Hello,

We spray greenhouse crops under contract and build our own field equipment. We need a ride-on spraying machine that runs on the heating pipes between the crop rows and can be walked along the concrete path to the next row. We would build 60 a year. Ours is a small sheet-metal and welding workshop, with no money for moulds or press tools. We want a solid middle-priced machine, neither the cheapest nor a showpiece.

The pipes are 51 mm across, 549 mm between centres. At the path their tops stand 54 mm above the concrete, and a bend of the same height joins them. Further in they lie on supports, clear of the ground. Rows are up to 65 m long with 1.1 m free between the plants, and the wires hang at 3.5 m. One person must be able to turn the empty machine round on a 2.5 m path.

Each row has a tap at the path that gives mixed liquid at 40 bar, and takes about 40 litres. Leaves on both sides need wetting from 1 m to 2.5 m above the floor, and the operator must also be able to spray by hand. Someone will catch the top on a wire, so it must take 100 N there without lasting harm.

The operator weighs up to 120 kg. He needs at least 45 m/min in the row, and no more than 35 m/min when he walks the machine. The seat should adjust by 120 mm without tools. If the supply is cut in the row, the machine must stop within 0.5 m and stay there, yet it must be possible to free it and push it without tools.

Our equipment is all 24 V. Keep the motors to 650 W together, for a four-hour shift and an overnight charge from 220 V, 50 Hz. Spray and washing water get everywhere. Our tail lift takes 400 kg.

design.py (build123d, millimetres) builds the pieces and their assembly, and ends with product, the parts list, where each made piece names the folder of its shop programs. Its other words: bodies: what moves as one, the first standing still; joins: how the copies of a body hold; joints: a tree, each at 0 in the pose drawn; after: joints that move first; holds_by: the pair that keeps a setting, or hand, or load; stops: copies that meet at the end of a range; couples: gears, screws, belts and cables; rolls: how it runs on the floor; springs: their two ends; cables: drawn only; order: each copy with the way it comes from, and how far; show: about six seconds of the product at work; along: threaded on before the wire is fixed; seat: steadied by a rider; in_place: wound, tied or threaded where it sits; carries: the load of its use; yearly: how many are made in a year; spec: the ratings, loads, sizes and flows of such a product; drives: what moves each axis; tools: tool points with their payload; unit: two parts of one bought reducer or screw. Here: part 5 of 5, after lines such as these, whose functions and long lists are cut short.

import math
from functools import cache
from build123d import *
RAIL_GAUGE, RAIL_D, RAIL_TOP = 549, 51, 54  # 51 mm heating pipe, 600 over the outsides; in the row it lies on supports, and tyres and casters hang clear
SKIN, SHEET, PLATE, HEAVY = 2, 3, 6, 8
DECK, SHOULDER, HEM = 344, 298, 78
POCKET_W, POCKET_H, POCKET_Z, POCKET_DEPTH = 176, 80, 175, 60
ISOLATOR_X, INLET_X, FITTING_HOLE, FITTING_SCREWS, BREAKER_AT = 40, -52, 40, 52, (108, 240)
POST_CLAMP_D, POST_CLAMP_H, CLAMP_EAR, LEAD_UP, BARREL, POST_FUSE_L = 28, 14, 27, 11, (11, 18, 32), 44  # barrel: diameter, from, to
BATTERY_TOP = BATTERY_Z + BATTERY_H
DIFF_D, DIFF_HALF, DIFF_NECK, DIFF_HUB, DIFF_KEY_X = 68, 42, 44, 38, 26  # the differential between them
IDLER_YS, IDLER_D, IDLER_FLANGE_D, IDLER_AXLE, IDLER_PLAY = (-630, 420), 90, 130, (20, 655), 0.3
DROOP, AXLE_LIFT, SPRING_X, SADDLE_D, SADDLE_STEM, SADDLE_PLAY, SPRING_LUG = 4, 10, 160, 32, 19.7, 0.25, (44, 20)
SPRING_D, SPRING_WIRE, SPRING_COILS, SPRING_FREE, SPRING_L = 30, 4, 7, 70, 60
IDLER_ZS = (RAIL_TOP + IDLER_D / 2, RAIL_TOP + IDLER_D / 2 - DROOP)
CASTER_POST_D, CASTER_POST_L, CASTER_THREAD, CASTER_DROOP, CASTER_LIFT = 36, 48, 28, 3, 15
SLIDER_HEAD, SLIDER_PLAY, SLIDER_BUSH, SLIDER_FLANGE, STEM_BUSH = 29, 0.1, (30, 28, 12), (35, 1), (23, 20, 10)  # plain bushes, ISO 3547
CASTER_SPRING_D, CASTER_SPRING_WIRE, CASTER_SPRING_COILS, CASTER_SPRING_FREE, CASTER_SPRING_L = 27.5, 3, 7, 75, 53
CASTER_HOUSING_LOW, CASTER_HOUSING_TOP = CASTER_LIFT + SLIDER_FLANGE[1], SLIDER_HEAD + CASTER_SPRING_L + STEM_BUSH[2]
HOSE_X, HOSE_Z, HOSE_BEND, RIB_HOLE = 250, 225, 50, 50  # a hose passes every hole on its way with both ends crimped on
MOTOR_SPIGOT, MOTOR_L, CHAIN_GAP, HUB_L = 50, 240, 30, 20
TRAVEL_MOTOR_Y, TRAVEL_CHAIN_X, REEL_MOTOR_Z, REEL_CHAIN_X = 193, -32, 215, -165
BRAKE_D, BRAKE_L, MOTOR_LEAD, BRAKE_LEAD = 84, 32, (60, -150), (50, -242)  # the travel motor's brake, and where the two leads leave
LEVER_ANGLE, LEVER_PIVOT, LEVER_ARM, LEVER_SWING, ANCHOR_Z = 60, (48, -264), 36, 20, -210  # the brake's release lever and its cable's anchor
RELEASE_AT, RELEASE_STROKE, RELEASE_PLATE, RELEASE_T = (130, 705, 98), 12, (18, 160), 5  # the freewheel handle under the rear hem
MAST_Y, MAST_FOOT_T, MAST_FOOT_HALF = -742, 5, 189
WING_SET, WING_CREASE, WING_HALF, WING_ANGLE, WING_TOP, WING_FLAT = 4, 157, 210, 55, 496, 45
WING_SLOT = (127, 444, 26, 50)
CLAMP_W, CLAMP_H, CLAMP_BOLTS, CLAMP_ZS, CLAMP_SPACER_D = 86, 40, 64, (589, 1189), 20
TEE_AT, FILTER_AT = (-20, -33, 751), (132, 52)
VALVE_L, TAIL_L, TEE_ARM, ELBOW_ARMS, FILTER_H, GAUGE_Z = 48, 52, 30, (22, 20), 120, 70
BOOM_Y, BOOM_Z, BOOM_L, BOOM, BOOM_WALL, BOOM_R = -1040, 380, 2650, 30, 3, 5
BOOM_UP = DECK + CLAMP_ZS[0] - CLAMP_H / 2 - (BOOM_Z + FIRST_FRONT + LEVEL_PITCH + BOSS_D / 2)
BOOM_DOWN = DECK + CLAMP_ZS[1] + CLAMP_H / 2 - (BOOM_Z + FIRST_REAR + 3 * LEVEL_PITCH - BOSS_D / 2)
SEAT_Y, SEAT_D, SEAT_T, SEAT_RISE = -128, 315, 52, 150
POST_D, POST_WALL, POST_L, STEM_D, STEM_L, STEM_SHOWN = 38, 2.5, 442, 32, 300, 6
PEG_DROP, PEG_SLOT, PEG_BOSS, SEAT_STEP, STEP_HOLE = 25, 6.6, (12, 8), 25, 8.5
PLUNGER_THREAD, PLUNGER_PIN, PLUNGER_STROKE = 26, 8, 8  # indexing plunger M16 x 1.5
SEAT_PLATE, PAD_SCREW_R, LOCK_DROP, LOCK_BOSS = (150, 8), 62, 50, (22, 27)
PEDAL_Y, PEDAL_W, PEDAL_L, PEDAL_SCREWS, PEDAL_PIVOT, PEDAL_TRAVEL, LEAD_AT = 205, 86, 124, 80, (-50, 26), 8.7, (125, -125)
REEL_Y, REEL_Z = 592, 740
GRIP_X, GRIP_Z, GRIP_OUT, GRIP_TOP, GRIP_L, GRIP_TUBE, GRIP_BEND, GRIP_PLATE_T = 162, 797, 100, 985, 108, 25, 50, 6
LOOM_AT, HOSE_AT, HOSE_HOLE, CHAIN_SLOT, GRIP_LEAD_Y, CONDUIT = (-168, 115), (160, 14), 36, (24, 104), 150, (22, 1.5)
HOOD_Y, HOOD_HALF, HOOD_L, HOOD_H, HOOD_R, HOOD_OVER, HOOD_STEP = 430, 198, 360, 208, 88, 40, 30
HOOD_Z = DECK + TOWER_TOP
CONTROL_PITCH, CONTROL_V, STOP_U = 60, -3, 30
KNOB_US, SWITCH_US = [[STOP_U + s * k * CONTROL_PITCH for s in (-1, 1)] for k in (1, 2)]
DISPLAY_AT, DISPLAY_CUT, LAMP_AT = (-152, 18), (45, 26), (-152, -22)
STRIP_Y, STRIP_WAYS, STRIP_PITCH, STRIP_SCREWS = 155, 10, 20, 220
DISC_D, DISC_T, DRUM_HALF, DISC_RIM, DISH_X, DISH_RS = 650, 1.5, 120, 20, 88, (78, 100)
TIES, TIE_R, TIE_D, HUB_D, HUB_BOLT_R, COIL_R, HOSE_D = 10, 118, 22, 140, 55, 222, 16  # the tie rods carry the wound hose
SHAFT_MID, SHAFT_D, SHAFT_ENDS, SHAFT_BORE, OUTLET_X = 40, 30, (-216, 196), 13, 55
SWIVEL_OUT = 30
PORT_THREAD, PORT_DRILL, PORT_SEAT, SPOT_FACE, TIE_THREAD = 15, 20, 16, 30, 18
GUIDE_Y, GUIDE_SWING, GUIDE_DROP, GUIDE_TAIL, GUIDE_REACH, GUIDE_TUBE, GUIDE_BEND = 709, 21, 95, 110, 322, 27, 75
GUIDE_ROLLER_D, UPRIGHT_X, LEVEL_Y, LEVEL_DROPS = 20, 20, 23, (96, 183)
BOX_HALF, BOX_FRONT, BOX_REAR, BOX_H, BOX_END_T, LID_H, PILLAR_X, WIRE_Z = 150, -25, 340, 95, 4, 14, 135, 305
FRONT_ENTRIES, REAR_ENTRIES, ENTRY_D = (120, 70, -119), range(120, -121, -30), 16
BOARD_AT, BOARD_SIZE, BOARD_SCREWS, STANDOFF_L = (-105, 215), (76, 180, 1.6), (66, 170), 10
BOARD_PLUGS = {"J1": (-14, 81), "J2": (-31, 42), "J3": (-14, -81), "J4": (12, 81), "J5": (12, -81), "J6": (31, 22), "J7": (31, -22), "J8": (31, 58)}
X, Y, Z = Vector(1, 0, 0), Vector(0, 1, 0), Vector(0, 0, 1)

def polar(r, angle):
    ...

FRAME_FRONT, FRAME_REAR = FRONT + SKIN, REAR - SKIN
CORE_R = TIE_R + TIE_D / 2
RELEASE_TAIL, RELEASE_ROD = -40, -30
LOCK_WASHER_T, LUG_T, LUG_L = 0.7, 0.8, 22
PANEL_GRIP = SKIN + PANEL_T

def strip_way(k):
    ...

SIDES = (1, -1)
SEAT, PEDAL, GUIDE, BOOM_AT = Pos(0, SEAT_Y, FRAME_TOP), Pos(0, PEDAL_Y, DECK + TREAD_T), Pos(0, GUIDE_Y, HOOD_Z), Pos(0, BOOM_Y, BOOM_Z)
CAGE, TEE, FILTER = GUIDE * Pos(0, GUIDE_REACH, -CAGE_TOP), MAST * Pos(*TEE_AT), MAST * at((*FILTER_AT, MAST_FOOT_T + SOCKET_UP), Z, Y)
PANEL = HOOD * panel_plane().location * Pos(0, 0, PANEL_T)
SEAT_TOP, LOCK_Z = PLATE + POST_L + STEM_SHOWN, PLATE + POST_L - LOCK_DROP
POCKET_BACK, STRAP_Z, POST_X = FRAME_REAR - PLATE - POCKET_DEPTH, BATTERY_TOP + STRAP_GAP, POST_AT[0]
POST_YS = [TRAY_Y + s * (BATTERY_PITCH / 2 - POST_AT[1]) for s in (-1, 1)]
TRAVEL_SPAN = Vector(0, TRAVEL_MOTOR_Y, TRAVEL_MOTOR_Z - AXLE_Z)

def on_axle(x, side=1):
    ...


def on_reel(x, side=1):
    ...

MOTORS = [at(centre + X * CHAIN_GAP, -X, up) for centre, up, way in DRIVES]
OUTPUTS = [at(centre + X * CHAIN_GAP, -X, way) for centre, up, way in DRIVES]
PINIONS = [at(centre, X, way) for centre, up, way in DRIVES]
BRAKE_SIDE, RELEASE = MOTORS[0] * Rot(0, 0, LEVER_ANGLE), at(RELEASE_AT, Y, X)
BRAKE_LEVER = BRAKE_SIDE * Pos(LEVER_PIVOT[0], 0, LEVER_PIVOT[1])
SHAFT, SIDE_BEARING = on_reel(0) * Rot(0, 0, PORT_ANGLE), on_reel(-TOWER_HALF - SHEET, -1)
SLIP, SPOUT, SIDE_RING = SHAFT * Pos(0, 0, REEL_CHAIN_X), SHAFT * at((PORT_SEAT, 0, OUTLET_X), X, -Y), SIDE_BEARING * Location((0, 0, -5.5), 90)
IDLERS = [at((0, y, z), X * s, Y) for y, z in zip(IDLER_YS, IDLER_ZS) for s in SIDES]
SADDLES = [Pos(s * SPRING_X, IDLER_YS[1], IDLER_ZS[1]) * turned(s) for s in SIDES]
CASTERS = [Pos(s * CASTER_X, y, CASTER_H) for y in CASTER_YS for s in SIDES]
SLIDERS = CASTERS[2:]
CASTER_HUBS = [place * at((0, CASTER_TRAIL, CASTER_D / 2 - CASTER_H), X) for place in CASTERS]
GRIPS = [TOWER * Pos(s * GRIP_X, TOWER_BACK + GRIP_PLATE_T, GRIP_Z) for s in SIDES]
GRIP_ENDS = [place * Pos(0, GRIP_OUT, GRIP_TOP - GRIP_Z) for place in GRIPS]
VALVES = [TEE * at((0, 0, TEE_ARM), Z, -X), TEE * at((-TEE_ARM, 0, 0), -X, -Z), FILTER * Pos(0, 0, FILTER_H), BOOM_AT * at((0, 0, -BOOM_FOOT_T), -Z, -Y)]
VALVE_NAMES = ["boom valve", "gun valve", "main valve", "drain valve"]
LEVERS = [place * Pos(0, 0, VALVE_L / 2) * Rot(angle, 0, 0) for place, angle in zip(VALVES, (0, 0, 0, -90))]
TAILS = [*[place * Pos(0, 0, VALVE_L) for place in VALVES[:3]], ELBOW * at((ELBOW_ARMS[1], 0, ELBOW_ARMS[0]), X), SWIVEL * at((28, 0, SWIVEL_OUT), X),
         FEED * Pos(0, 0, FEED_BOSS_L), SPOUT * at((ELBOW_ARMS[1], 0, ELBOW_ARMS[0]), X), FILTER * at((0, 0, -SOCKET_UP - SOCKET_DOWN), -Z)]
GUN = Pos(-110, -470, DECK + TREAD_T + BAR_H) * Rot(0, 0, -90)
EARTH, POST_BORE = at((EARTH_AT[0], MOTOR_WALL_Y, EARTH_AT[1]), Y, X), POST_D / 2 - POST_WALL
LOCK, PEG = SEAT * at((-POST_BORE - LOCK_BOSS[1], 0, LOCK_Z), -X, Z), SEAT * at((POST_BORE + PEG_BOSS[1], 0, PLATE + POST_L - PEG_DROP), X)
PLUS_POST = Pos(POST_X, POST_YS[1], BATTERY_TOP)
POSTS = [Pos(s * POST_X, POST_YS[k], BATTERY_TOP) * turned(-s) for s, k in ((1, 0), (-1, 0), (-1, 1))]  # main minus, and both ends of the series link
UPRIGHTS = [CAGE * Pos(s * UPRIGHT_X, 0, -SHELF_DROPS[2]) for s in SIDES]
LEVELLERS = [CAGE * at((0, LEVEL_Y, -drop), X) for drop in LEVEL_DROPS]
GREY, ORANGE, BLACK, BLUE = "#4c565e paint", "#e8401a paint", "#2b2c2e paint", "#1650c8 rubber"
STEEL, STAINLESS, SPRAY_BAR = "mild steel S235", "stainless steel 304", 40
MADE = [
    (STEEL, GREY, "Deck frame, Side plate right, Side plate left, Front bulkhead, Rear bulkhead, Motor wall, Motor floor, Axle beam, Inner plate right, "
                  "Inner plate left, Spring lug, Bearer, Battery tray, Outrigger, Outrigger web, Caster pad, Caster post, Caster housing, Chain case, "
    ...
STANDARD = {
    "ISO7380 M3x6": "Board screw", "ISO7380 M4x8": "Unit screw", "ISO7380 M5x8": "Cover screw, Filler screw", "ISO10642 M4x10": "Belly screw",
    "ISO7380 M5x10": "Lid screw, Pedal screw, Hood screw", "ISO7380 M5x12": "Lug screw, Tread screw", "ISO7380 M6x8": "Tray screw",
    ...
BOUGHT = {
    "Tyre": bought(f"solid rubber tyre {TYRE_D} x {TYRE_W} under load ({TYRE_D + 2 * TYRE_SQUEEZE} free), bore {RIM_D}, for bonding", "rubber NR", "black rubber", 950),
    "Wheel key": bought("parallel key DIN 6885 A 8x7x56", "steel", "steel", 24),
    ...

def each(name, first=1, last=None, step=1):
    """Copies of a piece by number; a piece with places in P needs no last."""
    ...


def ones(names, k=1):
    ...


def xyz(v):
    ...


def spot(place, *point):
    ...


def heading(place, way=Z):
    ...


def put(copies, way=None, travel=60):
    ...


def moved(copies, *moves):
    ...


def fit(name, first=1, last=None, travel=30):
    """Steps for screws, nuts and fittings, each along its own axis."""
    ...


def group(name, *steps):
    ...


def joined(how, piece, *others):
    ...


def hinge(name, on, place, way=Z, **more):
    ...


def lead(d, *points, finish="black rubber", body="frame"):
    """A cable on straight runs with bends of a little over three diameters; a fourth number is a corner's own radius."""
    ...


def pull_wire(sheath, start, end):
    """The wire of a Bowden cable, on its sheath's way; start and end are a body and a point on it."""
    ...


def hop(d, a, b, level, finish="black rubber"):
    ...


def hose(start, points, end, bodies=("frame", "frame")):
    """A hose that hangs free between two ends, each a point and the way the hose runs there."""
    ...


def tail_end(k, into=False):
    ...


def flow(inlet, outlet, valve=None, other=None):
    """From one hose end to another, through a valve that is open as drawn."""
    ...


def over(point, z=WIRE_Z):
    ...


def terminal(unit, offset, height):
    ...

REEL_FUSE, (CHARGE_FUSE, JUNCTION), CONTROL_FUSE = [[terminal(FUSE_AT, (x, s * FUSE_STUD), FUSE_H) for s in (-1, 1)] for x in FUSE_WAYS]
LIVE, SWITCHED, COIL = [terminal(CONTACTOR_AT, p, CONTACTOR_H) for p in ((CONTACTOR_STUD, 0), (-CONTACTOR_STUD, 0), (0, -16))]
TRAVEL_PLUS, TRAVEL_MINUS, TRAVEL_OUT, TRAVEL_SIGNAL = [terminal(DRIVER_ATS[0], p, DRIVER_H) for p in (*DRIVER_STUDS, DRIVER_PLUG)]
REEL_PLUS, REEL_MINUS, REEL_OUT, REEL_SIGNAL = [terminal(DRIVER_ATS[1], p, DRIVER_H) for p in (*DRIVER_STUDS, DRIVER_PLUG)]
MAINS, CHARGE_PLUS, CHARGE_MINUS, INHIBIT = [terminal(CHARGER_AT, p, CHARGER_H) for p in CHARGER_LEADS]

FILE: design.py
PLUG = {name: terminal(BOARD_AT, p, STANDOFF_L - SKIN + BOARD_SIZE[2] + 9) for name, p in BOARD_PLUGS.items()}
POST_Z, STUD_Y, DROP_Y, TAB_Y = BATTERY_TOP + LEAD_UP, POCKET_BACK + SKIN - 32, REEL_Y + 64, FRAME_REAR - 42
LOOM_X, LOOM_Y, RED = LOOM_AT[0], REEL_Y + LOOM_AT[1], "#b3241c rubber"
# From the elbow in the drum the hose turns through LEAVE degrees, rides over the core's lip and lies down on the core.
LIP_RISE = 1.5
FIRST_LAYER, SPOUT_R = CORE_R + DISC_T + LIP_RISE + HOSE_D / 2, PORT_SEAT + ELBOW_ARMS[0]
LEAVE = math.degrees(math.acos((SPOUT_R - HOSE_BEND) / (FIRST_LAYER - HOSE_BEND)))
HOSE_CORNER = (SPOUT_R, (polar(SPOUT_R, LEAVE)[0] - FIRST_LAYER) / polar(1, LEAVE)[1], OUTLET_X)


def front_entry(k):
    return [(FRONT_ENTRIES[k], BOX_FRONT + dy, WIRE_Z) for dy in (-45, 50)]


def rear_entry(k, inside=30):
    return [(REAR_ENTRIES[k], BOX_REAR + dy, WIRE_Z) for dy in (-inside, 45)]


def to_strip(k, z=HOOD_Z + 56):
    return [(strip_way(k), HOOD_Y + STRIP_Y, z), (strip_way(k), HOOD_Y + STRIP_Y, HOOD_Z + SHEET + 18)]


CONSOLE = [(LAMP_AT, 18), (DISPLAY_AT, 20), ((SWITCH_US[0], CONTROL_V), PANEL_GRIP + 24), ((KNOB_US[0], CONTROL_V), PANEL_GRIP + 14), ((STOP_U, CONTROL_V), 42),
           ((KNOB_US[1], CONTROL_V), PANEL_GRIP + 14), ((SWITCH_US[1], CONTROL_V), PANEL_GRIP + 24)]
ANCHOR = spot(BRAKE_SIDE, LEVER_PIVOT[0] + LEVER_ARM, 0, ANCHOR_Z - 5)
CAGE_EYE = spot(CAGE, 0, 0, -sum(LEVEL_DROPS) / 2)
CAGE_ROLLERS = ["upright roller 1", "upright roller 2", "level roller 1", "level roller 2"]
FOUR, WEBS, WHEELS = range(1, 5), ones("Side plate right, Side plate left"), ["right wheel", "left wheel"]
SIDE_GEARS, SLIDES = ones("Side gear right, Side gear left"), ["right caster slide", "left caster slide"]
CASTER_PARTS, CASTER_SEATS = "Caster plate, Caster fork, Caster wheel, Caster tread", [*each("Caster post", 1, 2), *each("Caster housing", 1, 2)]
SHEATH = [spot(RELEASE, 0, 0, RELEASE_TAIL + 5), (RELEASE_AT[0], 640, RELEASE_AT[2], 50), (RELEASE_AT[0], 545, ANCHOR.Z, 50),
          (RELEASE_AT[0], ANCHOR.Y, ANCHOR.Z, 50), ANCHOR]

product = {
    "name": "Greenhouse pipe-rail spraying trolley",
    "yearly": 60,
    "pieces": {
        **{name: {"folder": name.lower().replace(" ", "_"), "material": material, "finish": finish} for material, finish, names in MADE
           for name in names.split(", ")},
        **{name: {"bought": standard, "finish": {"BEARING": "steel", "NYLON": "white plastic"}.get(standard.split()[0], "zinc steel")}
           for standard, names in STANDARD.items() for name in names.split(", ")},
        **BOUGHT,
    },
    "bodies": {
        "frame": ["Deck frame-1"],
        "travel": ones("Differential, Axle sprocket"),
        **{name: [*ones("Axle, Sprocket key, Driven wheel, Tyre, Wheel key, Wheel washer, Wheel bolt", k), SIDE_GEARS[k - 1],
                  *each("Axle bearing ring", k, 4, 2), *each("Set screw", k, 4, 2)] for k, name in enumerate(WHEELS, 1)},
        "travel motor": ["Travel motor shaft-1", "Pinion-1", "Pinion key-1", "Set screw-5"],
        "reel": ["Reel sprocket-1"],
        "drum": [*ones("Reel shaft, Reel core, Supply hose, Slip hub, Pillow block ring, Side bearing ring, Swivel rotor"), "Sprocket key-3", "Elbow-2",
                 "Hose tail-7", *each("Set screw", 7), *each("Reel hub", 1, 2), *each("Reel disc", 1, 2), *each("Tie rod", 1, TIES), *each("Tie screw"),
                 *each("Hub bolt")],
        "reel motor": ["Reel motor shaft-1", "Pinion-2", "Pinion key-2", "Set screw-6"],
        "rear axle": ["Roller axle-2", *each("Roller spacer", 5, 8), *each("Roller bearing inner", 5, 8), *each("Spring saddle", 1, 2),
                      *[c for k in (3, 4, 6, 7) for c in ones("End washer, End bolt", k)]],
        "guide": [*ones("Guide spindle, Guide finger, Guide arm, Guide collar, Guide cap, Cage top, Cage face"), *each("Cage cheek", 1, 2),
                  *each("Cage shelf", 1, 2), "End washer-5", "End bolt-5", *each("Upright pin"), *each("Level pin"), *each("Pin nut")],
        **dict(zip(CAGE_ROLLERS, [["Upright roller-1"], ["Upright roller-2"], ["Level roller-1"], ["Level roller-2"]])),
        **{f"rail roller {k}": [f"Rail roller-{k}", *each("Roller bearing outer", 2 * k - 1, 2 * k)] for k in FOUR},
        **{name: [f"Caster slider-{k}", f"Caster plate-{k + 2}", *ones("End washer, End bolt", k + 7)] for k, name in enumerate(SLIDES, 1)},
        **{f"caster {k}": [f"Caster fork-{k}"] for k in FOUR},
        **{f"caster wheel {k}": ones("Caster wheel, Caster tread", k) for k in FOUR},
        "boom": [*ones("Boom tube, Boom foot, Boom cap, Feed boss"), *each("Nozzle boss"), *each("Nozzle"), *each("Nozzle tip"), "Valve-4", "Hose tail-6"],
        "seat": [*ones("Seat stem, Seat plate, Seat pad"), *each("Pad screw")],
        "seat lock": ["Plunger pin-1"],
        "pedal": ["Pedal treadle-1"],
        "freewheel": ["Release handle-1"],
        "brake lever": ["Brake lever-1"],
        **{name: [f"Valve lever-{k}"] for k, name in enumerate(VALVE_NAMES, 1)},
    },
    "joins": [
        *[j for web in WEBS for j in joined("weld", web, *ones("Deck frame, Front bulkhead, Rear bulkhead, Motor wall, Motor floor, Axle beam, Battery tray"),
                                            *each("Bearer", 1, 2))],
        *joined("weld", "Axle beam-1", *ones("Inner plate right, Inner plate left")),
        *[[f"Spring lug-{k}", web, "weld"] for k, web in enumerate(WEBS, 1)],
        *[j for k in range(8) for j in joined("weld", f"Outrigger-{k + 1}", "Deck frame-1", WEBS[k // 2 % 2], f"Caster pad-{k // 2 + 1}")],
        *[j for k in FOUR for j in joined("weld", f"Outrigger web-{k}", "Deck frame-1", f"Caster pad-{k}", *each("Outrigger", 2 * k - 1, 2 * k))],
        *[[seat, f"Caster pad-{k}", "weld"] for k, seat in enumerate(CASTER_SEATS, 1)],
        ["Release bracket-1", WEBS[0], "weld"],
        *joined("weld", "Motor floor-1", *ones("Inner plate left, Chain case")),
        ["Chain case-1", "Inner plate left-1", "weld"],

        *joined("weld", "Pinion case-1", WEBS[1], "Motor wall-1"),
        *joined("weld", "Deck frame-1", *each("Hatch bow", 1, 4), *each("Arch bow", 1, 2), *each("Tread packer", 1, 2)),
        *[j for k in (1, 2) for j in joined("weld", f"Hatch rail-{k}", *each("Hatch bow", 2 * k - 1, 2 * k))],
        *joined("weld", "Rear bulkhead-1", "Rear pocket-1"),
        *joined("weld", "Front plate-1", "Front cover right-1", "Front cover left-1"),
        *joined("weld", "Rear plate-1", "Rear cover right-1", "Rear cover left-1"),
        *joined("weld", "Mast foot-1", *ones("Column, Wing right, Wing left, Filter boss")),
        *joined("weld", "Column-1", *ones("Column back, Wing right, Wing left, Lower arm, Upper arm, Mast cap")),
        *joined("weld", "Column back-1", "Storage bin-1", "Lower arm-1"),
        ["Mast cap-1", "Upper arm-1", "weld"], ["Clamp plate-1", "Lower arm-1", "weld"], ["Clamp plate-2", "Upper arm-1", "weld"],
        *[j for k in (1, 2) for j in joined("weld", f"Clamp plate-{k}", *each("Clamp spacer", 2 * k - 1, 2 * k))],
        *joined("weld", "Boom tube-1", *ones("Boom foot, Boom cap, Feed boss"), *each("Nozzle boss")),
        *joined("weld", "Seat post-1", *ones("Seat foot, Lock boss, Peg boss"), *each("Seat gusset", 1, 4)),
        *joined("weld", "Seat foot-1", *each("Seat gusset", 1, 4)),
        ["Seat stem-1", "Seat plate-1", "weld"],
        *joined("weld", "Tower foot-1", *ones("Leg right, Leg left, Arch, Sill")),
        *joined("weld", "Arch-1", *ones("Leg right, Leg left"), *each("Weld nut")),
        *joined("weld", "Hood floor-1", *ones("Leg right, Leg left, Arch, Pivot plate")),
        ["Guide housing-1", "Pivot plate-1", "weld"],
        *joined("weld", "Chain guard-1", *ones("Tower foot, Leg left")),
        *joined("weld", "Loom conduit-1", *ones("Tower foot, Hood floor")),
        *joined("weld", "Hood-1", *each("Hood cheek", 1, 2), *each("Console cheek", 1, 2)),
        *joined("weld", "Electrics box-1", *ones("Box front, Box back")),
        *[j for k in (1, 2) for j in ([f"Grip-{k}", f"Grip tube-{k}", "press"], [f"Grip tube-{k}", f"Grip plate-{k}", "weld"])],
        *joined("weld", "Reel shaft-1", *each("Reel hub", 1, 2)),
        *joined("weld", "Guide spindle-1", "Guide finger-1", "Guide arm-1"),
        *joined("weld", "Guide arm-1", *ones("Guide collar, Cage top")),
        *[j for k in (1, 2) for j in joined("weld", f"Cage cheek-{k}", *ones("Cage top, Cage face"), *each("Cage shelf", 1, 2))],
        *joined("press", "Guide housing-1", *each("Guide bush", 1, 2)),
        *[j for k in (1, 2) for j in joined("press", f"Caster housing-{k}", *ones("Slider bush, Stem bush", k))],
        *[[f"Battery buffer-{k}", seat, "glue"] for k, seat in enumerate(ones("Battery tray, Battery tray, Battery strap"), 1)],
        *[[f"Battery block-{k}", web, "glue"] for k, web in enumerate(WEBS, 1)],
        *[j for k in (1, 2, 3) for j in joined("clamp", f"Post clamp-{k}", f"Battery-{(k + 1) // 2}", f"Post cap-{k}")],
        ["Main fuse-1", "Battery-2", "clamp"],
        *joined("rests", "Battery tray-1", *each("Battery", 1, 2)),
        ["Lid gasket-1", "Box lid-1", "glue"],
        *joined("glue", "Hood floor-1", *each("Hood spacer")),
        *joined("glue", "Deck frame-1", *each("Deck seal", 1, 4)),
        ["Edge trim-1", "Motor wall-1", "clamp"],
        ["Guide cap-1", "Guide arm-1", "press"],
        *[[f"Tyre-{k}", f"Driven wheel-{k}", "glue"] for k in (1, 2)],
        *[[f"Speed knob-{k}", f"Potentiometer-{k}", "press"] for k in (1, 2)],
        *[j for k in FOUR for j in joined("press", f"Rail roller-{k}", *each("Roller bearing outer", 2 * k - 1, 2 * k))],
        *joined("press", "Electrics box-1", *each("Standoff", 1, 6), *each("Clinch nut M4", 1, 10)),
        *joined("press", "Rear pocket-1", *each("Clinch nut M4", 11, 14)),
        *joined("press", "Hood floor-1", *each("Clinch nut M4", 15), *each("Clinch nut M5", 1, 10)),
        *joined("press", "Chain guard-1", *each("Clinch nut M5", 11)),
        *joined("press", "Battery tray-1", *each("Clinch nut M6", 1, 2)),
        *joined("press", "Leg left-1", *each("Clinch nut M6", 3)),
        *[[f"Rib grommet-{k}", f"Outrigger-{rib}", "snap"] for k, rib in enumerate((1, 2, 5), 1)],
        *joined("snap", "Hood floor-1", *each("Tower grommet", 1, 3)),
        *joined("snap", "Arch-1", *each("Tower grommet", 4)),
        *joined("snap", "Tower foot-1", "Foot grommet-1", "Hose grommet-1"),
        ["Voltage display-1", "Hood-1", "snap"],
        ["Supply hose-1", "Reel core-1", "linked"],
        ["Hand gun-1", "Front tread-1", "rests"],
    ],
    "joints": [
        hinge("travel", "frame", on_axle(0)),
        *[hinge(name, "travel", on_axle(s * DIFF_KEY_X)) for name, s in zip(WHEELS, SIDES)],
        hinge("travel motor", "frame", PINIONS[0]),
        hinge("reel", "frame", on_reel(0)),
        hinge("drum", "reel", SLIP, holds_by=["Slip hub-1", "Reel sprocket-1"]),
        hinge("reel motor", "frame", PINIONS[1]),
        # The rider steers the guide by its tail; let go, it swings freely after the hose
        hinge("guide", "frame", GUIDE, range=[-GUIDE_SWING, GUIDE_SWING], holds_by="hand"),
        *[hinge(name, "guide", place) for name, place in zip(CAGE_ROLLERS, UPRIGHTS + LEVELLERS)],
        {"name": "rear axle", "type": "slide", "on": "frame", "moves": "rear axle", "at": [0, IDLER_YS[1], IDLER_ZS[1]], "axis": [0, 0, 1], "range": [0, AXLE_LIFT]},
        *[hinge(f"rail roller {k}", "frame" if k < 3 else "rear axle", place * Pos(0, 0, RAIL_GAUGE / 2)) for k, place in enumerate(IDLERS, 1)],
        # The rear casters follow the floor; over a hollow, and on the rails, they drop to their stops
        *[{"name": name, "type": "slide", "on": "frame", "moves": name, "at": xyz(spot(place, 0, 0, CASTER_HOUSING_LOW)), "axis": [0, 0, 1],
           "range": [-CASTER_DROOP, CASTER_LIFT]} for name, place in zip(SLIDES, SLIDERS)],
        *[hinge(f"caster {k}", on, place) for k, on, place in zip(FOUR, ["frame", "frame", *SLIDES], CASTERS)],
        *[hinge(f"caster wheel {k}", f"caster {k}", place) for k, place in enumerate(CASTER_HUBS, 1)],
        {"name": "boom", "type": "slide", "on": "frame", "moves": "boom", "at": [0, BOOM_Y, DECK + CLAMP_ZS[0]], "axis": [0, 0, 1],
         "range": [BOOM_DOWN, BOOM_UP], "holds_by": ["Clamp plate-3", "Boom tube-1"]},
        {"name": "seat lock", "type": "slide", "on": "frame", "moves": "seat lock", "at": xyz(LOCK.position), "axis": [-1, 0, 0], "range": [0, PLUNGER_STROKE],
         "holds_by": ["Plunger body-1", "Plunger pin-1"]},
        # The seat slides over its whole range, but the plunger locks it only every SEAT_STEP
        {"name": "seat", "type": "slide", "on": "frame", "moves": "seat", "at": xyz(spot(SEAT, 0, 0, LOCK_Z)), "axis": [0, 0, 1], "range": [0, SEAT_RISE],
         "after": {"seat lock": PLUNGER_STROKE}, "holds_by": ["Plunger pin-1", "Seat stem-1"]},
        hinge("pedal", "frame", PEDAL * Pos(0, *PEDAL_PIVOT), -X, range=[0, PEDAL_TRAVEL], holds_by=["Pedal base-1", "Pedal treadle-1"]),
        # Pulled, the handle frees the brake for pushing; a quarter turn locks it there
        {"name": "freewheel", "type": "slide", "on": "frame", "moves": "freewheel", "at": list(RELEASE_AT), "axis": [0, 1, 0], "range": [0, RELEASE_STROKE],
         "holds_by": ["Release body-1", "Release handle-1"]},
        hinge("brake lever", "frame", BRAKE_LEVER, -Y, range=[0, LEVER_SWING], holds_by=["Travel motor-1", "Brake lever-1"]),
        *[hinge(name, "boom" if k == 4 else "frame", place, X, range=[0, 90], holds_by=[f"Valve-{k}", f"Valve lever-{k}"])
          for k, (name, place) in enumerate(zip(VALVE_NAMES, LEVERS), 1)],
    ],
    "springs": [
        *[{"copy": f"Axle spring-{k}", "from": ["rear axle", xyz(spot(place, 0, 0, SADDLE_D / 2))],
           "to": ["frame", xyz(spot(place, 0, 0, SADDLE_D / 2 + SPRING_L))]} for k, place in enumerate(SADDLES, 1)],
        *[{"copy": f"Caster spring-{k}", "from": [name, xyz(spot(place, 0, 0, SLIDER_HEAD))],
           "to": ["frame", xyz(spot(place, 0, 0, SLIDER_HEAD + CASTER_SPRING_L))]} for k, (name, place) in enumerate(zip(SLIDES, SLIDERS), 1)],
    ],
    "stops": [
        {"joint": "rear axle", "at": 0, "between": ["End washer-6", "Spring lug-1"]},
        {"joint": "rear axle", "at": AXLE_LIFT, "between": ["Roller axle-2", WEBS[0]]},
        *[{"joint": name, "at": -CASTER_DROOP, "between": [f"End washer-{k + 7}", f"Caster housing-{k}"]} for k, name in enumerate(SLIDES, 1)],
        *[{"joint": name, "at": CASTER_LIFT, "between": [f"Caster plate-{k + 2}", f"Slider bush-{k}"]} for k, name in enumerate(SLIDES, 1)],
        *[{"joint": "freewheel", "at": end, "between": ["Release handle-1", "Release body-1"]} for end in (0, RELEASE_STROKE)],
        {"joint": "guide", "at": GUIDE_SWING, "between": ["Guide finger-1", "Stop screw-1"]},
        {"joint": "guide", "at": -GUIDE_SWING, "between": ["Guide finger-1", "Stop screw-2"]},
        {"joint": "boom", "at": BOOM_UP, "between": ["Nozzle boss-2", "Clamp plate-3"]},
        {"joint": "boom", "at": BOOM_DOWN, "between": ["Nozzle boss-11", "Clamp plate-2"]},
        {"joint": "seat", "at": 0, "between": ["Seat stem-1", "Peg screw-1"]},
        {"joint": "seat", "at": SEAT_RISE, "between": ["Seat stem-1", "Peg screw-1"]},
        *[{"joint": "seat lock", "at": end, "between": ["Plunger pin-1", "Plunger body-1"]} for end in (0, PLUNGER_STROKE)],
        {"joint": "pedal", "at": PEDAL_TRAVEL, "between": ["Pedal treadle-1", "Pedal base-1"]},
    ],
    "couples": [
        {"follows": "travel motor", "drive": "travel", "between": ["Pinion-1", "Axle sprocket-1"], "belt": "Travel chain-1"},
        {"follows": "left wheel", "drive": "right wheel", "ratio": -1, "between": SIDE_GEARS[::-1], "unit": True},
        {"follows": "reel motor", "drive": "reel", "between": ["Pinion-2", "Reel sprocket-1"], "belt": "Reel chain-1"},
        {"follows": "brake lever", "drive": "freewheel", "ratio": LEVER_SWING / RELEASE_STROKE, "cable": True},
    ],
    # Travel: 1.27 N m x 13.7 x 14/12 x 0.8, 187 rpm: 118 m/min on the tyres, 54 on the rail treads. The brake gives 32 N m at the axle.
    # Reel: 0.8 N m x 18 x 2.5 x 0.75, 67 rpm: 58 m/min on the first layer. The torque limiter caps it at 40 N m, under 300 N in the hose.
    "drives": [
        {"joint": "travel", "by": ["Travel motor-1", "Travel motor shaft-1"], "rated": 16, "peak": 36, "speed": 1125, "brake": True},
        {"joint": "reel", "by": ["Reel motor-1", "Reel motor shaft-1"], "rated": 27, "peak": 40, "speed": 400, "brake": False},
    ],
    "tools": [{"on": "Seat pad-1", "at": xyz(spot(SEAT, 0, 0, SEAT_TOP + SEAT_PLATE[1] + SEAT_T)), "payload_kg": 120}],
    # The differential drives and brakes both wheels alike, and lets the machine be swung round between them.
    "rolls": {"along": [0, -1, 0], "wheels": [["travel", "Tyre-1"], ["travel", "Tyre-2"], *[[f"caster wheel {k}", f"Caster tread-{k}"] for k in FOUR]],
              "driven_by": "travel"},
    # Supply rails
    #   24 V, 60 A: two 12 V 135 Ah batteries in series > main fuse on the plus post > main switch > contactor; 10 mm2. Minus runs to both drivers.
    #   24 V, 3 A: from behind the main switch through the fuse block to the control board (J1, fuse F1).
    #   220 V, 2 A: charging socket > charger, earthed at the motor wall. The charger gives 24 V 11 A through a 15 A fuse, and opens J5 while it charges.
    # Loads and inputs
    #   Travel motor, 21 A, limited to 47 A: contactor > overload breaker > Motor driver-1 > two cores of 4 mm2. Its signals come from J6.
    #   Travel brake, 0.5 A: J8. It is freed only while the machine is driven, and for 1.5 s after, in which the driver brakes softly.
    #     Two more cores of its lead come from the release lever's switch, which opens while the freewheel handle is out.
    #   Reel motor, 13 A: contactor > 15 A fuse > Motor driver-2 > two cores of 4 mm2. Its signals come from J7. Its knob sets the current, and so the
    #     hose's pull, up to 13 A (20 A to start): the reel keeps pace with the machine on every layer. When paying out it coasts.
    #   Contactor coil: J4. The emergency stop, the charger's contact or the release lever's switch drops it, both drivers and the brake's coil together.
    #     They come back only when pedal, grip buttons and the reel's jog have all been let go.
    #   Pedal: J3. Knobs, direction and reel switches, emergency stop, display, lamp and grip buttons: terminal strip > loom of 14 cores > J2.
    #   The pedal works through the direction switch: ahead or back at the knob's speed, and nothing at off, where the brake stays on.
    #   With the reel's switch on, the reel winds while the pedal backs the machine; held the other way against its spring, it jogs the reel alone.
    #   Each grip button runs the travel motor its own way at a quarter of full speed, 30 m/min on the tyres; both together stop it. No encoder or fan.
    "cables": [
        lead(6, *[spot(POSTS[k], x, 0, LEAD_UP) for k, x in ((1, BARREL[1]), (1, 2 * BARREL[2]), (2, 2 * BARREL[2]), (2, BARREL[1]))]),
        lead(6, spot(PLUS_POST, 0, POST_FUSE_L, LEAD_UP), (POST_X, -190, POST_Z), (LEAD_AT[0] - 20, LEAD_AT[1], 314), *front_entry(0), over(JUNCTION),
             JUNCTION, finish=RED),
        lead(6, spot(POSTS[0], BARREL[1], 0, LEAD_UP), (FRONT_ENTRIES[1], POST_YS[0], POST_Z), (FRONT_ENTRIES[1], -190, POST_Z), *front_entry(1),
             over(TRAVEL_MINUS), TRAVEL_MINUS),
        lead(6, JUNCTION, over(JUNCTION), *rear_entry(0), (REAR_ENTRIES[0], 560, WIRE_Z), (ISOLATOR_X + 11, DROP_Y, WIRE_Z),
             (ISOLATOR_X + 11, DROP_Y, POCKET_Z), (ISOLATOR_X + 11, STUD_Y, POCKET_Z), finish=RED),
        lead(6, LIVE, over(LIVE), *rear_entry(1), (REAR_ENTRIES[1], 560, WIRE_Z), (ISOLATOR_X - 11, DROP_Y, WIRE_Z), (ISOLATOR_X - 11, DROP_Y, POCKET_Z),
             (ISOLATOR_X - 11, STUD_Y, POCKET_Z), finish=RED),
        *[lead(6, start, over(start), *rear_entry(k), (REAR_ENTRIES[k], 470, 290), (x, 705, 290), (x, 705, BREAKER_AT[1]), (x, TAB_Y, BREAKER_AT[1]), finish=RED)
          for start, k, x in ((SWITCHED, 2, BREAKER_AT[0] + 9), (TRAVEL_PLUS, 3, BREAKER_AT[0] - 9))],
        hop(4, SWITCHED, REEL_FUSE[1], 297, RED),
        hop(4, REEL_FUSE[0], REEL_PLUS, 313, RED),
        hop(5, TRAVEL_MINUS, REEL_MINUS, 325),
        lead(8, TRAVEL_OUT, over(TRAVEL_OUT), *rear_entry(4), spot(MOTORS[0], 0, BOX_REAR + 45 - TRAVEL_MOTOR_Y, MOTOR_LEAD[1]), spot(MOTORS[0], 0, *MOTOR_LEAD)),
        lead(6, PLUG["J8"], over(PLUG["J8"]), *rear_entry(7), (REAR_ENTRIES[7], BOX_REAR + 45, 165), (160, 275, 165),
             spot(MOTORS[0], 0, 275 - TRAVEL_MOTOR_Y, BRAKE_LEAD[1]), spot(MOTORS[0], 0, *BRAKE_LEAD)),
        lead(8, REEL_OUT, over(REEL_OUT), *rear_entry(6), (REAR_ENTRIES[6], 440, 270), (138, 470, 270), (138, REEL_Y, 270), (138, REEL_Y, REEL_MOTOR_Z),
             spot(MOTORS[1], 0, 0, -MOTOR_L)),
        lead(6, MAINS, over(MAINS), (14, 140, WIRE_Z), (14, 240, WIRE_Z), *rear_entry(5), (0, 460, WIRE_Z), (0, 560, WIRE_Z), (INLET_X, DROP_Y, WIRE_Z),
             (INLET_X, DROP_Y, POCKET_Z), (INLET_X, STUD_Y, POCKET_Z)),
        lead(3, (INLET_X, STUD_Y, POCKET_Z - 12), (INLET_X, DROP_Y, POCKET_Z - 12), spot(EARTH, 50, 0, 50), spot(EARTH, 50, 0, 3.2), spot(EARTH, LUG_L, 0, 3.2),
             finish="#7aa828 rubber"),
        hop(4, CHARGE_PLUS, CHARGE_FUSE, 298, RED),
        hop(4, CHARGE_MINUS, TRAVEL_MINUS, 319),
        hop(4, INHIBIT, PLUG["J5"], 298),
        hop(3, LIVE, CONTROL_FUSE[1], 295, RED),
        hop(3, CONTROL_FUSE[0], PLUG["J1"], 330, RED),
        hop(3, REEL_MINUS, PLUG["J1"], 291),
        hop(4, COIL, PLUG["J4"], 320),
        hop(5, TRAVEL_SIGNAL, PLUG["J6"], 296),
        hop(5, REEL_SIGNAL, PLUG["J7"], 296),
        lead(7, spot(PEDAL, 0, -PEDAL_L / 2 - 10, 13), (0, 40, DECK + 16), (70, -50, DECK + 50), (*LEAD_AT, DECK + 50), (*LEAD_AT, 280),
             (FRONT_ENTRIES[2], LEAD_AT[1], 280), *front_entry(2), over(PLUG["J3"]), PLUG["J3"]),
        lead(10, PLUG["J2"], over(PLUG["J2"]), *rear_entry(8, 20), (-18, 475, 285), (-18, LOOM_Y, 285), (LOOM_X, LOOM_Y, 285),
             (LOOM_X, LOOM_Y, HOOD_Z + 56), *to_strip(0)),
        *[lead(4, spot(PANEL, *p, -depth), spot(PANEL, *p, -depth - 25), *to_strip(k, HOOD_Z + 70)) for k, (p, depth) in enumerate(CONSOLE, 2)],
        *[lead(4, spot(end, 0, 0, -22), (*spot(start, 0, GRIP_OUT, 0), GRIP_BEND), (s * GRIP_X, REEL_Y + GRIP_LEAD_Y, DECK + GRIP_Z),
               (s * GRIP_X, REEL_Y + GRIP_LEAD_Y, HOOD_Z + 56), *to_strip(k))
          for s, start, end, k in zip(SIDES, GRIPS, GRIP_ENDS, (9, 1))],
        lead(5, *SHEATH),
        pull_wire(SHEATH, ("freewheel", spot(RELEASE, 0, 0, RELEASE_ROD)), ("brake lever", spot(BRAKE_LEVER, LEVER_ARM, 0, 3))),
        # Liquid: outside pump > guide > coil > hollow shaft > swivel > filter > main valve > tee > boom and hand gun.
        hose((Vector(0, REEL_Y, REEL_Z) + Vector(0, *polar(COIL_R + HOSE_D / 2, 74)), Vector(0, *polar(1, -16))),
             [CAGE_EYE, CAGE_EYE + Vector(0, 110, -60), CAGE_EYE + Vector(0, 300, -480)], (Vector(0, 1700, HOSE_D / 2), Y)),
        lead(HOSE_D, tail_end(6)[0], (*spot(SHAFT, *HOSE_CORNER), HOSE_BEND), spot(SHAFT, *polar(FIRST_LAYER, -LEAVE), OUTLET_X), finish=BLUE, body="drum"),
        lead(HOSE_D, tail_end(4)[0], over(tuple(tail_end(4)[0]), 625), (HOSE_AT[0], REEL_Y + HOSE_AT[1], 555), (HOSE_AT[0], REEL_Y + HOSE_AT[1], HOSE_Z, 48),
             (HOSE_X, 585, HOSE_Z, 48), (HOSE_X, MAST_Y + FILTER_AT[1], HOSE_Z, HOSE_BEND), (*over(tuple(tail_end(7)[0]), HOSE_Z), HOSE_BEND),
             tail_end(7)[0], finish=BLUE),
        hose(tail_end(2), [(131, -692, 680), (WING_SLOT[0], MAST_Y + WING_SET + 1.5, DECK + WING_SLOT[1]), (112, -772, 840), (58, -775, 950)],
             tail_end(3, True)),
        hose(tail_end(0), [(0, -776, 1330), (38, -775, 1450), (49, -778, 1540), (33, -805, 1680), (10, -880, 1800)], tail_end(5, True), ("frame", "boom")),
        hose(tail_end(1), [(-204, -777, 1042), (-228, -778, 960), (-216, -780, 876), (-160, -775, 810),
                           (-WING_SLOT[0], MAST_Y + WING_SET + 1.5, DECK + WING_SLOT[1]), (-112, -660, 705), (-50, -570, 725), (50, -580, 830),
                           (138, -670, 970), (148, -725, 1085), (108, -752, 1182), (43, -753, 1211), (-22, -753, 1200), (-68, -778, 1152), (-56, -802, 1085),
                           (-10, -804, 1022), (59, -798, 962), (122, -775, 900), (150, -725, 858), (160, -660, 780), (162, -590, 600), (140, -545, 430)],
                           (spot(GUN, 71, 140, 18), -X)),
    ],
    "order": [
        group("battery tray", put("Battery tray-1"), *fit("Clinch nut M6", 1, 2, 10)),
        put(WEBS[0]),
        put("@battery tray", -X), put(ones("Motor floor, Axle beam, Motor wall"), -X),
        put(ones("Inner plate right, Inner plate left"), Z, 80), put("Chain case-1", Z, 130), put(each("Bearer", 1, 2), -X), put("Pinion case-1", -X, 80),
        put(WEBS[1], -X), put(["Spring lug-1", "Release bracket-1"], -X, 20), put("Spring lug-2", X, 20),
        put("Front bulkhead-1", -Y),
        group("rear bulkhead", put("Rear bulkhead-1"), put("Rear pocket-1", -Y), *fit("Clinch nut M4", 11, 14, 10)),
        put("@rear bulkhead", Y, 90),
        put("Deck frame-1", Z), put(each("Tread packer", 1, 2), Z),
        *[step for k, s in enumerate(SIDES, 1) for step in (
            put([*each("Outrigger", 2 * k - 1, 8, 4), *each("Outrigger", 2 * k, 8, 4), f"Arch bow-{k}", *each("Hatch bow", 2 * k - 1, 2 * k)], X * s),
            put([f"Hatch rail-{k}", *each("Outrigger web", k, 4, 2)], X * s, 200))],
        *[step for k, seat in enumerate(CASTER_SEATS, 1) for step in (group(f"pad {k}", put(f"Caster pad-{k}"), put(seat, Z)), put(f"@pad {k}", -Z, 120))],
        put(each("Slider bush", 1, 2), -Z, 20), put(each("Stem bush", 1, 2), Z, 20), put(each("Rib grommet"), -Y, 15), put("Edge trim-1", Z, 20),
        put("Earth lock washer-1", Y, 15), put("Earth lug-1", Y, 15), *fit("Earth screw"),
        *[put(ones(CASTER_PARTS, k), -Z, 140) for k in (1, 2)],
        *[step for k, name in enumerate(SLIDES, 1) for step in (
            group(name, put(f"Caster slider-{k}"), put(ones(CASTER_PARTS, k + 2), -Z), put(f"Caster spring-{k}", Z, 80)), put(f"@{name}", -Z, 140))],
        put(each("End washer", 8, 9), Z), *fit("End bolt", 8, 9, 40),
        *[group(name, put(f"Axle-{k}"), put(ones("Axle bearing, Axle bearing ring", k + 2), -X * s, 100),
                put(ones("Axle bearing, Axle bearing ring", k), X * s, 180), put(ones("Sprocket key, Wheel key", k), TRAVEL_SPAN.normalized(), 20))
          for k, (name, s) in enumerate(zip(("right shaft", "left shaft"), SIDES), 1)],
        group("axle", put([*ones("Differential, Axle sprocket"), *SIDE_GEARS]), put("@right shaft", X), put("@left shaft", -X)),
        put("@axle", -Z, 140),
        *fit("Bearing sleeve"), *fit("Bearing bolt", 1, 8, 45), *fit("Bearing nut", 1, 8, 18),
        *[step for k in (1, 2) for step in (group(f"saddle {k}", put(f"Spring saddle-{k}"), put(f"Axle spring-{k}", Z, 80)), put(f"@saddle {k}", -Z, 130))],
        put(each("End washer", 6, 7), Z, 180), *fit("End bolt", 6, 7, 200),
        put(each("Roller axle", 1, 2), X, 750),
        *[step for k, way in zip(FOUR, map(heading, IDLERS)) for step in (
            group(f"roller {k}", put(f"Rail roller-{k}"), put(ones("Roller bearing outer, Roller bearing inner", 2 * k - 1), -way, 40),
                  put(f"Roller spacer-{2 * k}", way, 90), put(ones("Roller bearing outer, Roller bearing inner", 2 * k), way, 30)),
            put(f"Roller spacer-{2 * k - 1}", way, 170), put(f"@roller {k}", way, 170), put(f"End washer-{k}", way))],
        *fit("End bolt", 1, 4, 40),
        *[group(f"{name.lower()} drive", put([f"{name} motor-1", f"{name} motor shaft-1", *lever]), put(f"Motor bracket-{k}", -X, 110),
                *fit("Motor screw", 4 * k - 3, 4 * k), put(f"Pinion key-{k}", heading(OUTPUTS[k - 1], X), 15), put(f"Pinion-{k}", -X),
                *fit("Set screw", 4 + k, 4 + k, 15)) for k, name, lever in ((1, "Travel", ["Brake lever-1"]), (2, "Reel", []))],
        moved("@travel drive", X * 33, Z * 116, -X * 149, Z * 200), moved("@reel drive", X * 33, -Z * 300),
        *fit("Bracket washer", travel=15), *fit("Bracket screw", 1, 4, 25), moved(each("Bracket screw", 5, 6), Y * 60, Z * 120),
        moved(each("Bracket screw", 7, 8), Y * 30, -Z * 180),
        {"put": ["Travel chain-1"], "in_place": "threaded"}, put("Chain tray-1", -Z), *fit("Belly screw"),
        *[step for k, (name, s) in enumerate(zip(WHEELS, SIDES), 1) for step in (
            group(name, put(f"Driven wheel-{k}"), put(f"Tyre-{k}", X * s, 70)), put(f"@{name}", X * s, 200), put(f"Wheel washer-{k}", X * s))],
        *fit("Wheel bolt", travel=70), *fit("Set screw", 1, 4, 15),  # the bearings' screws are tightened last, with each wheel against its ring
        put(ones("Release body, Release handle"), Y, 150), put("Release nut-1", -Y, 45),
        put(["Main switch-1", "Charging socket-1"], Y, 120), *fit("Unit screw", 11, 14),
        group("electrics", put("Electrics box-1"), put([*each("Standoff", 1, 6), *each("Clinch nut M4", 1, 10)], -Z, 20), put("Box front-1", -Y),
              put("Box back-1", Y), *fit("Gland", 2), *fit("Gland 6"), *fit("Gland 8"), *fit("Gland 10"),
              put([*ones("Charger, Fuse block, Contactor, Control board"), *each("Motor driver", 1, 2)], Z, 110), *fit("Unit screw", 1, 10),
              *fit("Board screw")),
        group("lid", put("Box lid-1"), put("Lid gasket-1", -Z, 20)),
        put("@electrics", Z, 130), *fit("Pillar", travel=120), put("@lid", Z, 40), *fit("Lid washer"), *fit("Lid screw"),
        moved("Battery block-1", -X * 30, Z * 80), moved("Battery block-2", X * 30, Z * 80), moved("Battery buffer-1", -Y * 30, Z * 280),
        moved("Battery buffer-2", Y * 30, Z * 280),
        group("strap", put("Battery strap-1"), put("Battery buffer-3", -Z)),
        put(each("Battery", 1, 2), Z, 320), *fit("Post clamp"), *fit("Post cap"), put("Main fuse-1", Z), put("@strap", Z), *fit("Strap screw"),
        *fit("Gland", 1, 1),
        group("front shell", put("Front plate-1"), put(["Front cover right-1", "Front cover left-1"], Y), put("Corner lug-1", -X), *fit("Lug screw"),
              *fit("Lug nut", travel=15)),
        group("rear shell", put("Rear plate-1"), put(["Rear cover right-1", "Rear cover left-1"], -Y)),
        put("@front shell", Z, 300), put("@rear shell", Z, 300), put("Name plate-1", -Y), *fit("End screw"), *fit("Cover screw", 1, 6),
        moved("Overload breaker-1", -Y * 80, Z * 160), put("Switch nut-3", Y),
        group("pedal deck", put("Rear tread-1"), put(["Pedal base-1", "Pedal treadle-1"], Z), *fit("Pedal screw")),
        put(each("Deck seal", 1, 4), Z), put("Front tread-1", Z), put("@pedal deck", Z), *fit("Tread screw"),
        group("reel", put("Reel shaft-1"), put("Reel hub-1", X, 130), put("Reel hub-2", -X, 150), put("Elbow-2", heading(SPOUT)), put("Reel disc-1", X, 130),
              *fit("Hub bolt", 1, 4), put(each("Tie rod", 1, TIES), -X, 350), *fit("Tie screw", 1, TIES), put("Reel core-1", -X, 350),
              put("Reel disc-2", -X, 150), *fit("Hub bolt", 5), *fit("Tie screw", TIES + 1), put("Sprocket key-3", heading(SLIP, X), 15),
              put(ones("Slip hub, Reel sprocket"), -X, 100), *fit("Set screw", 7, 7, 30), put(["Pillow block-1", "Pillow block ring-1"], X, 70)),
        group("leg cover", put("Leg cover-1"), put(["Side bearing-1", "Side bearing ring-1"], -X), *fit("Side bearing bolt"), *fit("Side bearing nut")),
        group("cage", put("Cage cheek-1"), put(["Cage top-1", *each("Cage shelf", 1, 2)], -X), put("Cage face-1", -X), put("Cage cheek-2", -X)),
        group("guide arm", put("Guide arm-1"), put("Guide collar-1", -Y, 160)),
        group("guide", put("Guide spindle-1"), put("Guide finger-1", Z, 90), put("@guide arm", Y, 150), put("@cage", -Z, 80), put("Guide cap-1", -Y),
              put(each("Upright roller", 1, 2), -Y), *fit("Upright pin", travel=160), put(each("Level roller", 1, 2), Y), *fit("Level pin", travel=90),
              *fit("Pin nut", travel=12)),

        group("hood", put("Hood-1"), put(ones("Hood cheek, Console cheek"), X), put(ones("Hood cheek, Console cheek", 2), -X), put("Panel-1", heading(PANEL)),
              put([*ones("Toggle switch, Reel switch"), *each("Potentiometer", 1, 2)], -heading(PANEL), 45),
              put([*each("Switch nut", 1, 2), *each("Potentiometer nut", 1, 2), "Stop ring-1"], heading(PANEL), 40),
              put([*each("Speed knob", 1, 2), *ones("Emergency stop, Voltage display, Charge lamp")], heading(PANEL), 60),
              put(["Stop nut-1", "Lamp nut-1"], -heading(PANEL), 45)),
        *[group(f"grip {k}", put(f"Grip plate-{k}"), put(f"Grip tube-{k}", Y), put(f"Grip-{k}", Z, 120), put(f"Grip button-{k}", Z, 30)) for k in (1, 2)],
        group("tower", put("Arch-1"), *fit("Weld nut"), put(["Leg right-1", "Leg left-1"], -Y), put("Tower foot-1", -Z), *fit("Clinch nut M6", 3, travel=10),
              put(ones("Chain guard, Loom conduit"), X), put("Sill-1", Z), put("Hood floor-1", Z), *fit("Clinch nut M4", 15, travel=10),
              *fit("Clinch nut M5", travel=10), put("Pivot plate-1", Z), put("Guide housing-1", Z), put("Guide bush-1", -Z, 30),
              put("Guide bush-2", Z, 30), *fit("Stop screw"), *fit("Hood spacer", travel=10),
              put(each("Tower grommet", 1, 3), Z, 40), put(each("Tower grommet", 4), Y, 15), put("Foot grommet-1", -Z, 15), put("Hose grommet-1", Z, 50),
              put("Terminal strip-1", Z), *fit("Unit screw", 15), moved("@guide", -Z * 80, Y * 260), put("End washer-5", Z), *fit("End bolt", 5, 5, 40),
              put("@reel", -Y, 600), *fit("Bearing washer"), *fit("Bearing bolt", 9, travel=45), *fit("Bearing nut", 9, travel=18),
              put("Guard filler-1", -Y, 130), *fit("Filler screw"), *fit("Set screw", 8, 8, 15), put(["Swivel rotor-1", "Swivel body-1"], X),
              put("@grip 1", Y), put("@grip 2", Y), moved(each("Grip bolt", 1, 3), Y * 25, X * 160),
              moved(each("Grip bolt", 4, 6), Y * 25, -X * 160), put("@hood", Z, 90), *fit("Hood screw")),
        put("@tower", Z), *fit("Tower bolt"),
        {"put": ["Reel chain-1"], "in_place": "threaded"}, put("Pinion cap-1", -Z), *fit("Tray screw"),
        put("@leg cover", -X), *fit("Leg cover screw"), *fit("Set screw", 9, travel=15),
        group("junction", put("Tee-1"), put("Elbow-1", X), *[put(ones("Valve, Valve lever", k), heading(VALVES[k - 1])) for k in (1, 2)]),
        group("mast", put("Mast foot-1"), put("Column-1", Z), put("Wing right-1", X), put("Wing left-1", -X), put("Column back-1", Y), put("Storage bin-1", Y),
              put(["Lower arm-1", "Upper arm-1"], -Y, 70), put("Filter boss-1", Z), put("Mast cap-1", Z), put(each("Clamp plate", 1, 2), -Y),
              *fit("Clamp spacer"), put("@junction", -Y), *fit("Tee screw", travel=70), put("Line filter-1", Z), put("Pressure gauge-1", Y),
              put(ones("Valve, Valve lever", 3), Z)),
        put("@mast", Z, 90), *fit("Mast bolt"), *fit("Wing screw"),
        group("boom", put("Boom tube-1"), put("Boom foot-1", -Z), put("Boom cap-1", Z), *fit("Nozzle boss"), put("Feed boss-1", Y), *fit("Nozzle"),
              *fit("Nozzle tip"), put(ones("Valve, Valve lever", 4), -Z)),
        put("@boom", -Y, 120), put(each("Clamp plate", 3, 4), -Y), *fit("Clamp bolt", travel=65), moved(each("Clamp nut", 1, 4, 2), Y * 25, X * 420),
        moved(each("Clamp nut", 2, 4, 2), Y * 25, -X * 480),
        group("seat post", put("Seat foot-1"), put("Seat post-1", Z), put(each("Seat gusset", 1, 4), Z), put("Lock boss-1", -X), put("Peg boss-1", X)),
        group("seat", put("Seat plate-1"), put("Seat stem-1", -Z), put("Seat pad-1", Z), *fit("Pad screw")),
        put("@seat post", Z), *fit("Seat bolt"), put("@seat", Z, STEM_L + 20), *fit("Peg screw"), put(["Plunger body-1", "Plunger pin-1"], -X),
        # The link hoses go in last, crimped and tested. The long one is threaded both ways from the right hatch, and comes out the same way.
        *fit("Hose tail", 1, 4), *fit("Hose tail", 6, 6), put("Hose tail-8", -Z, 400),
        moved("Hose tail-5", -Z * 120, Vector(HOSE_AT[0] - SHAFT_ENDS[1] - SWIVEL_OUT, HOSE_AT[1]), -Z * 600),
        put(each("Hatch", 1, 2), Z, 300), *fit("Cover screw", 7),
        moved("Hose tail-7", heading(SHAFT, -Y) * 14, heading(SHAFT, -X) * 20, heading(SHAFT, -Y) * 400),  # through the core's opening, with its hose
        {"put": ["Supply hose-1"], "in_place": "wound"},
        put("Hand gun-1", Z),
    ],
    "show": [
        {"move": {"seat lock": PLUNGER_STROKE}, "seconds": 0.3},
        {"move": {"seat": 4 * SEAT_STEP, "boom": BOOM_UP}, "seconds": 0.6},
        {"move": {"seat lock": 0, "pedal": PEDAL_TRAVEL}, "seconds": 0.3},
        {"move": {"travel": 720, "reel": -325, "guide": GUIDE_SWING}, "seconds": 2.2},
        {"move": {"travel": 0, "reel": 0, "guide": -GUIDE_SWING}, "seconds": 2.2},
        {"move": {"pedal": 0, "guide": 0}, "seconds": 0.4},
    ],
    "carries": [{"on": ["Seat pad-1"], "newtons": 1200}],
    "spec": {"grams": 320000, "volts": 24, "watts": 650,
             "flows": [flow(TAILS[6], TAILS[4]), flow(TAILS[7], TAILS[2], "main valve"),
                       flow(TAILS[3], TAILS[0], "boom valve", "gun valve"), flow(TAILS[3], TAILS[1], "gun valve", "boom valve")],
             "loads": [{"in": "Boom tube-1", "bar": SPRAY_BAR}, {"joint": "travel", "newton_metres": 36}, {"joint": "reel", "newton_metres": 60}]},
}
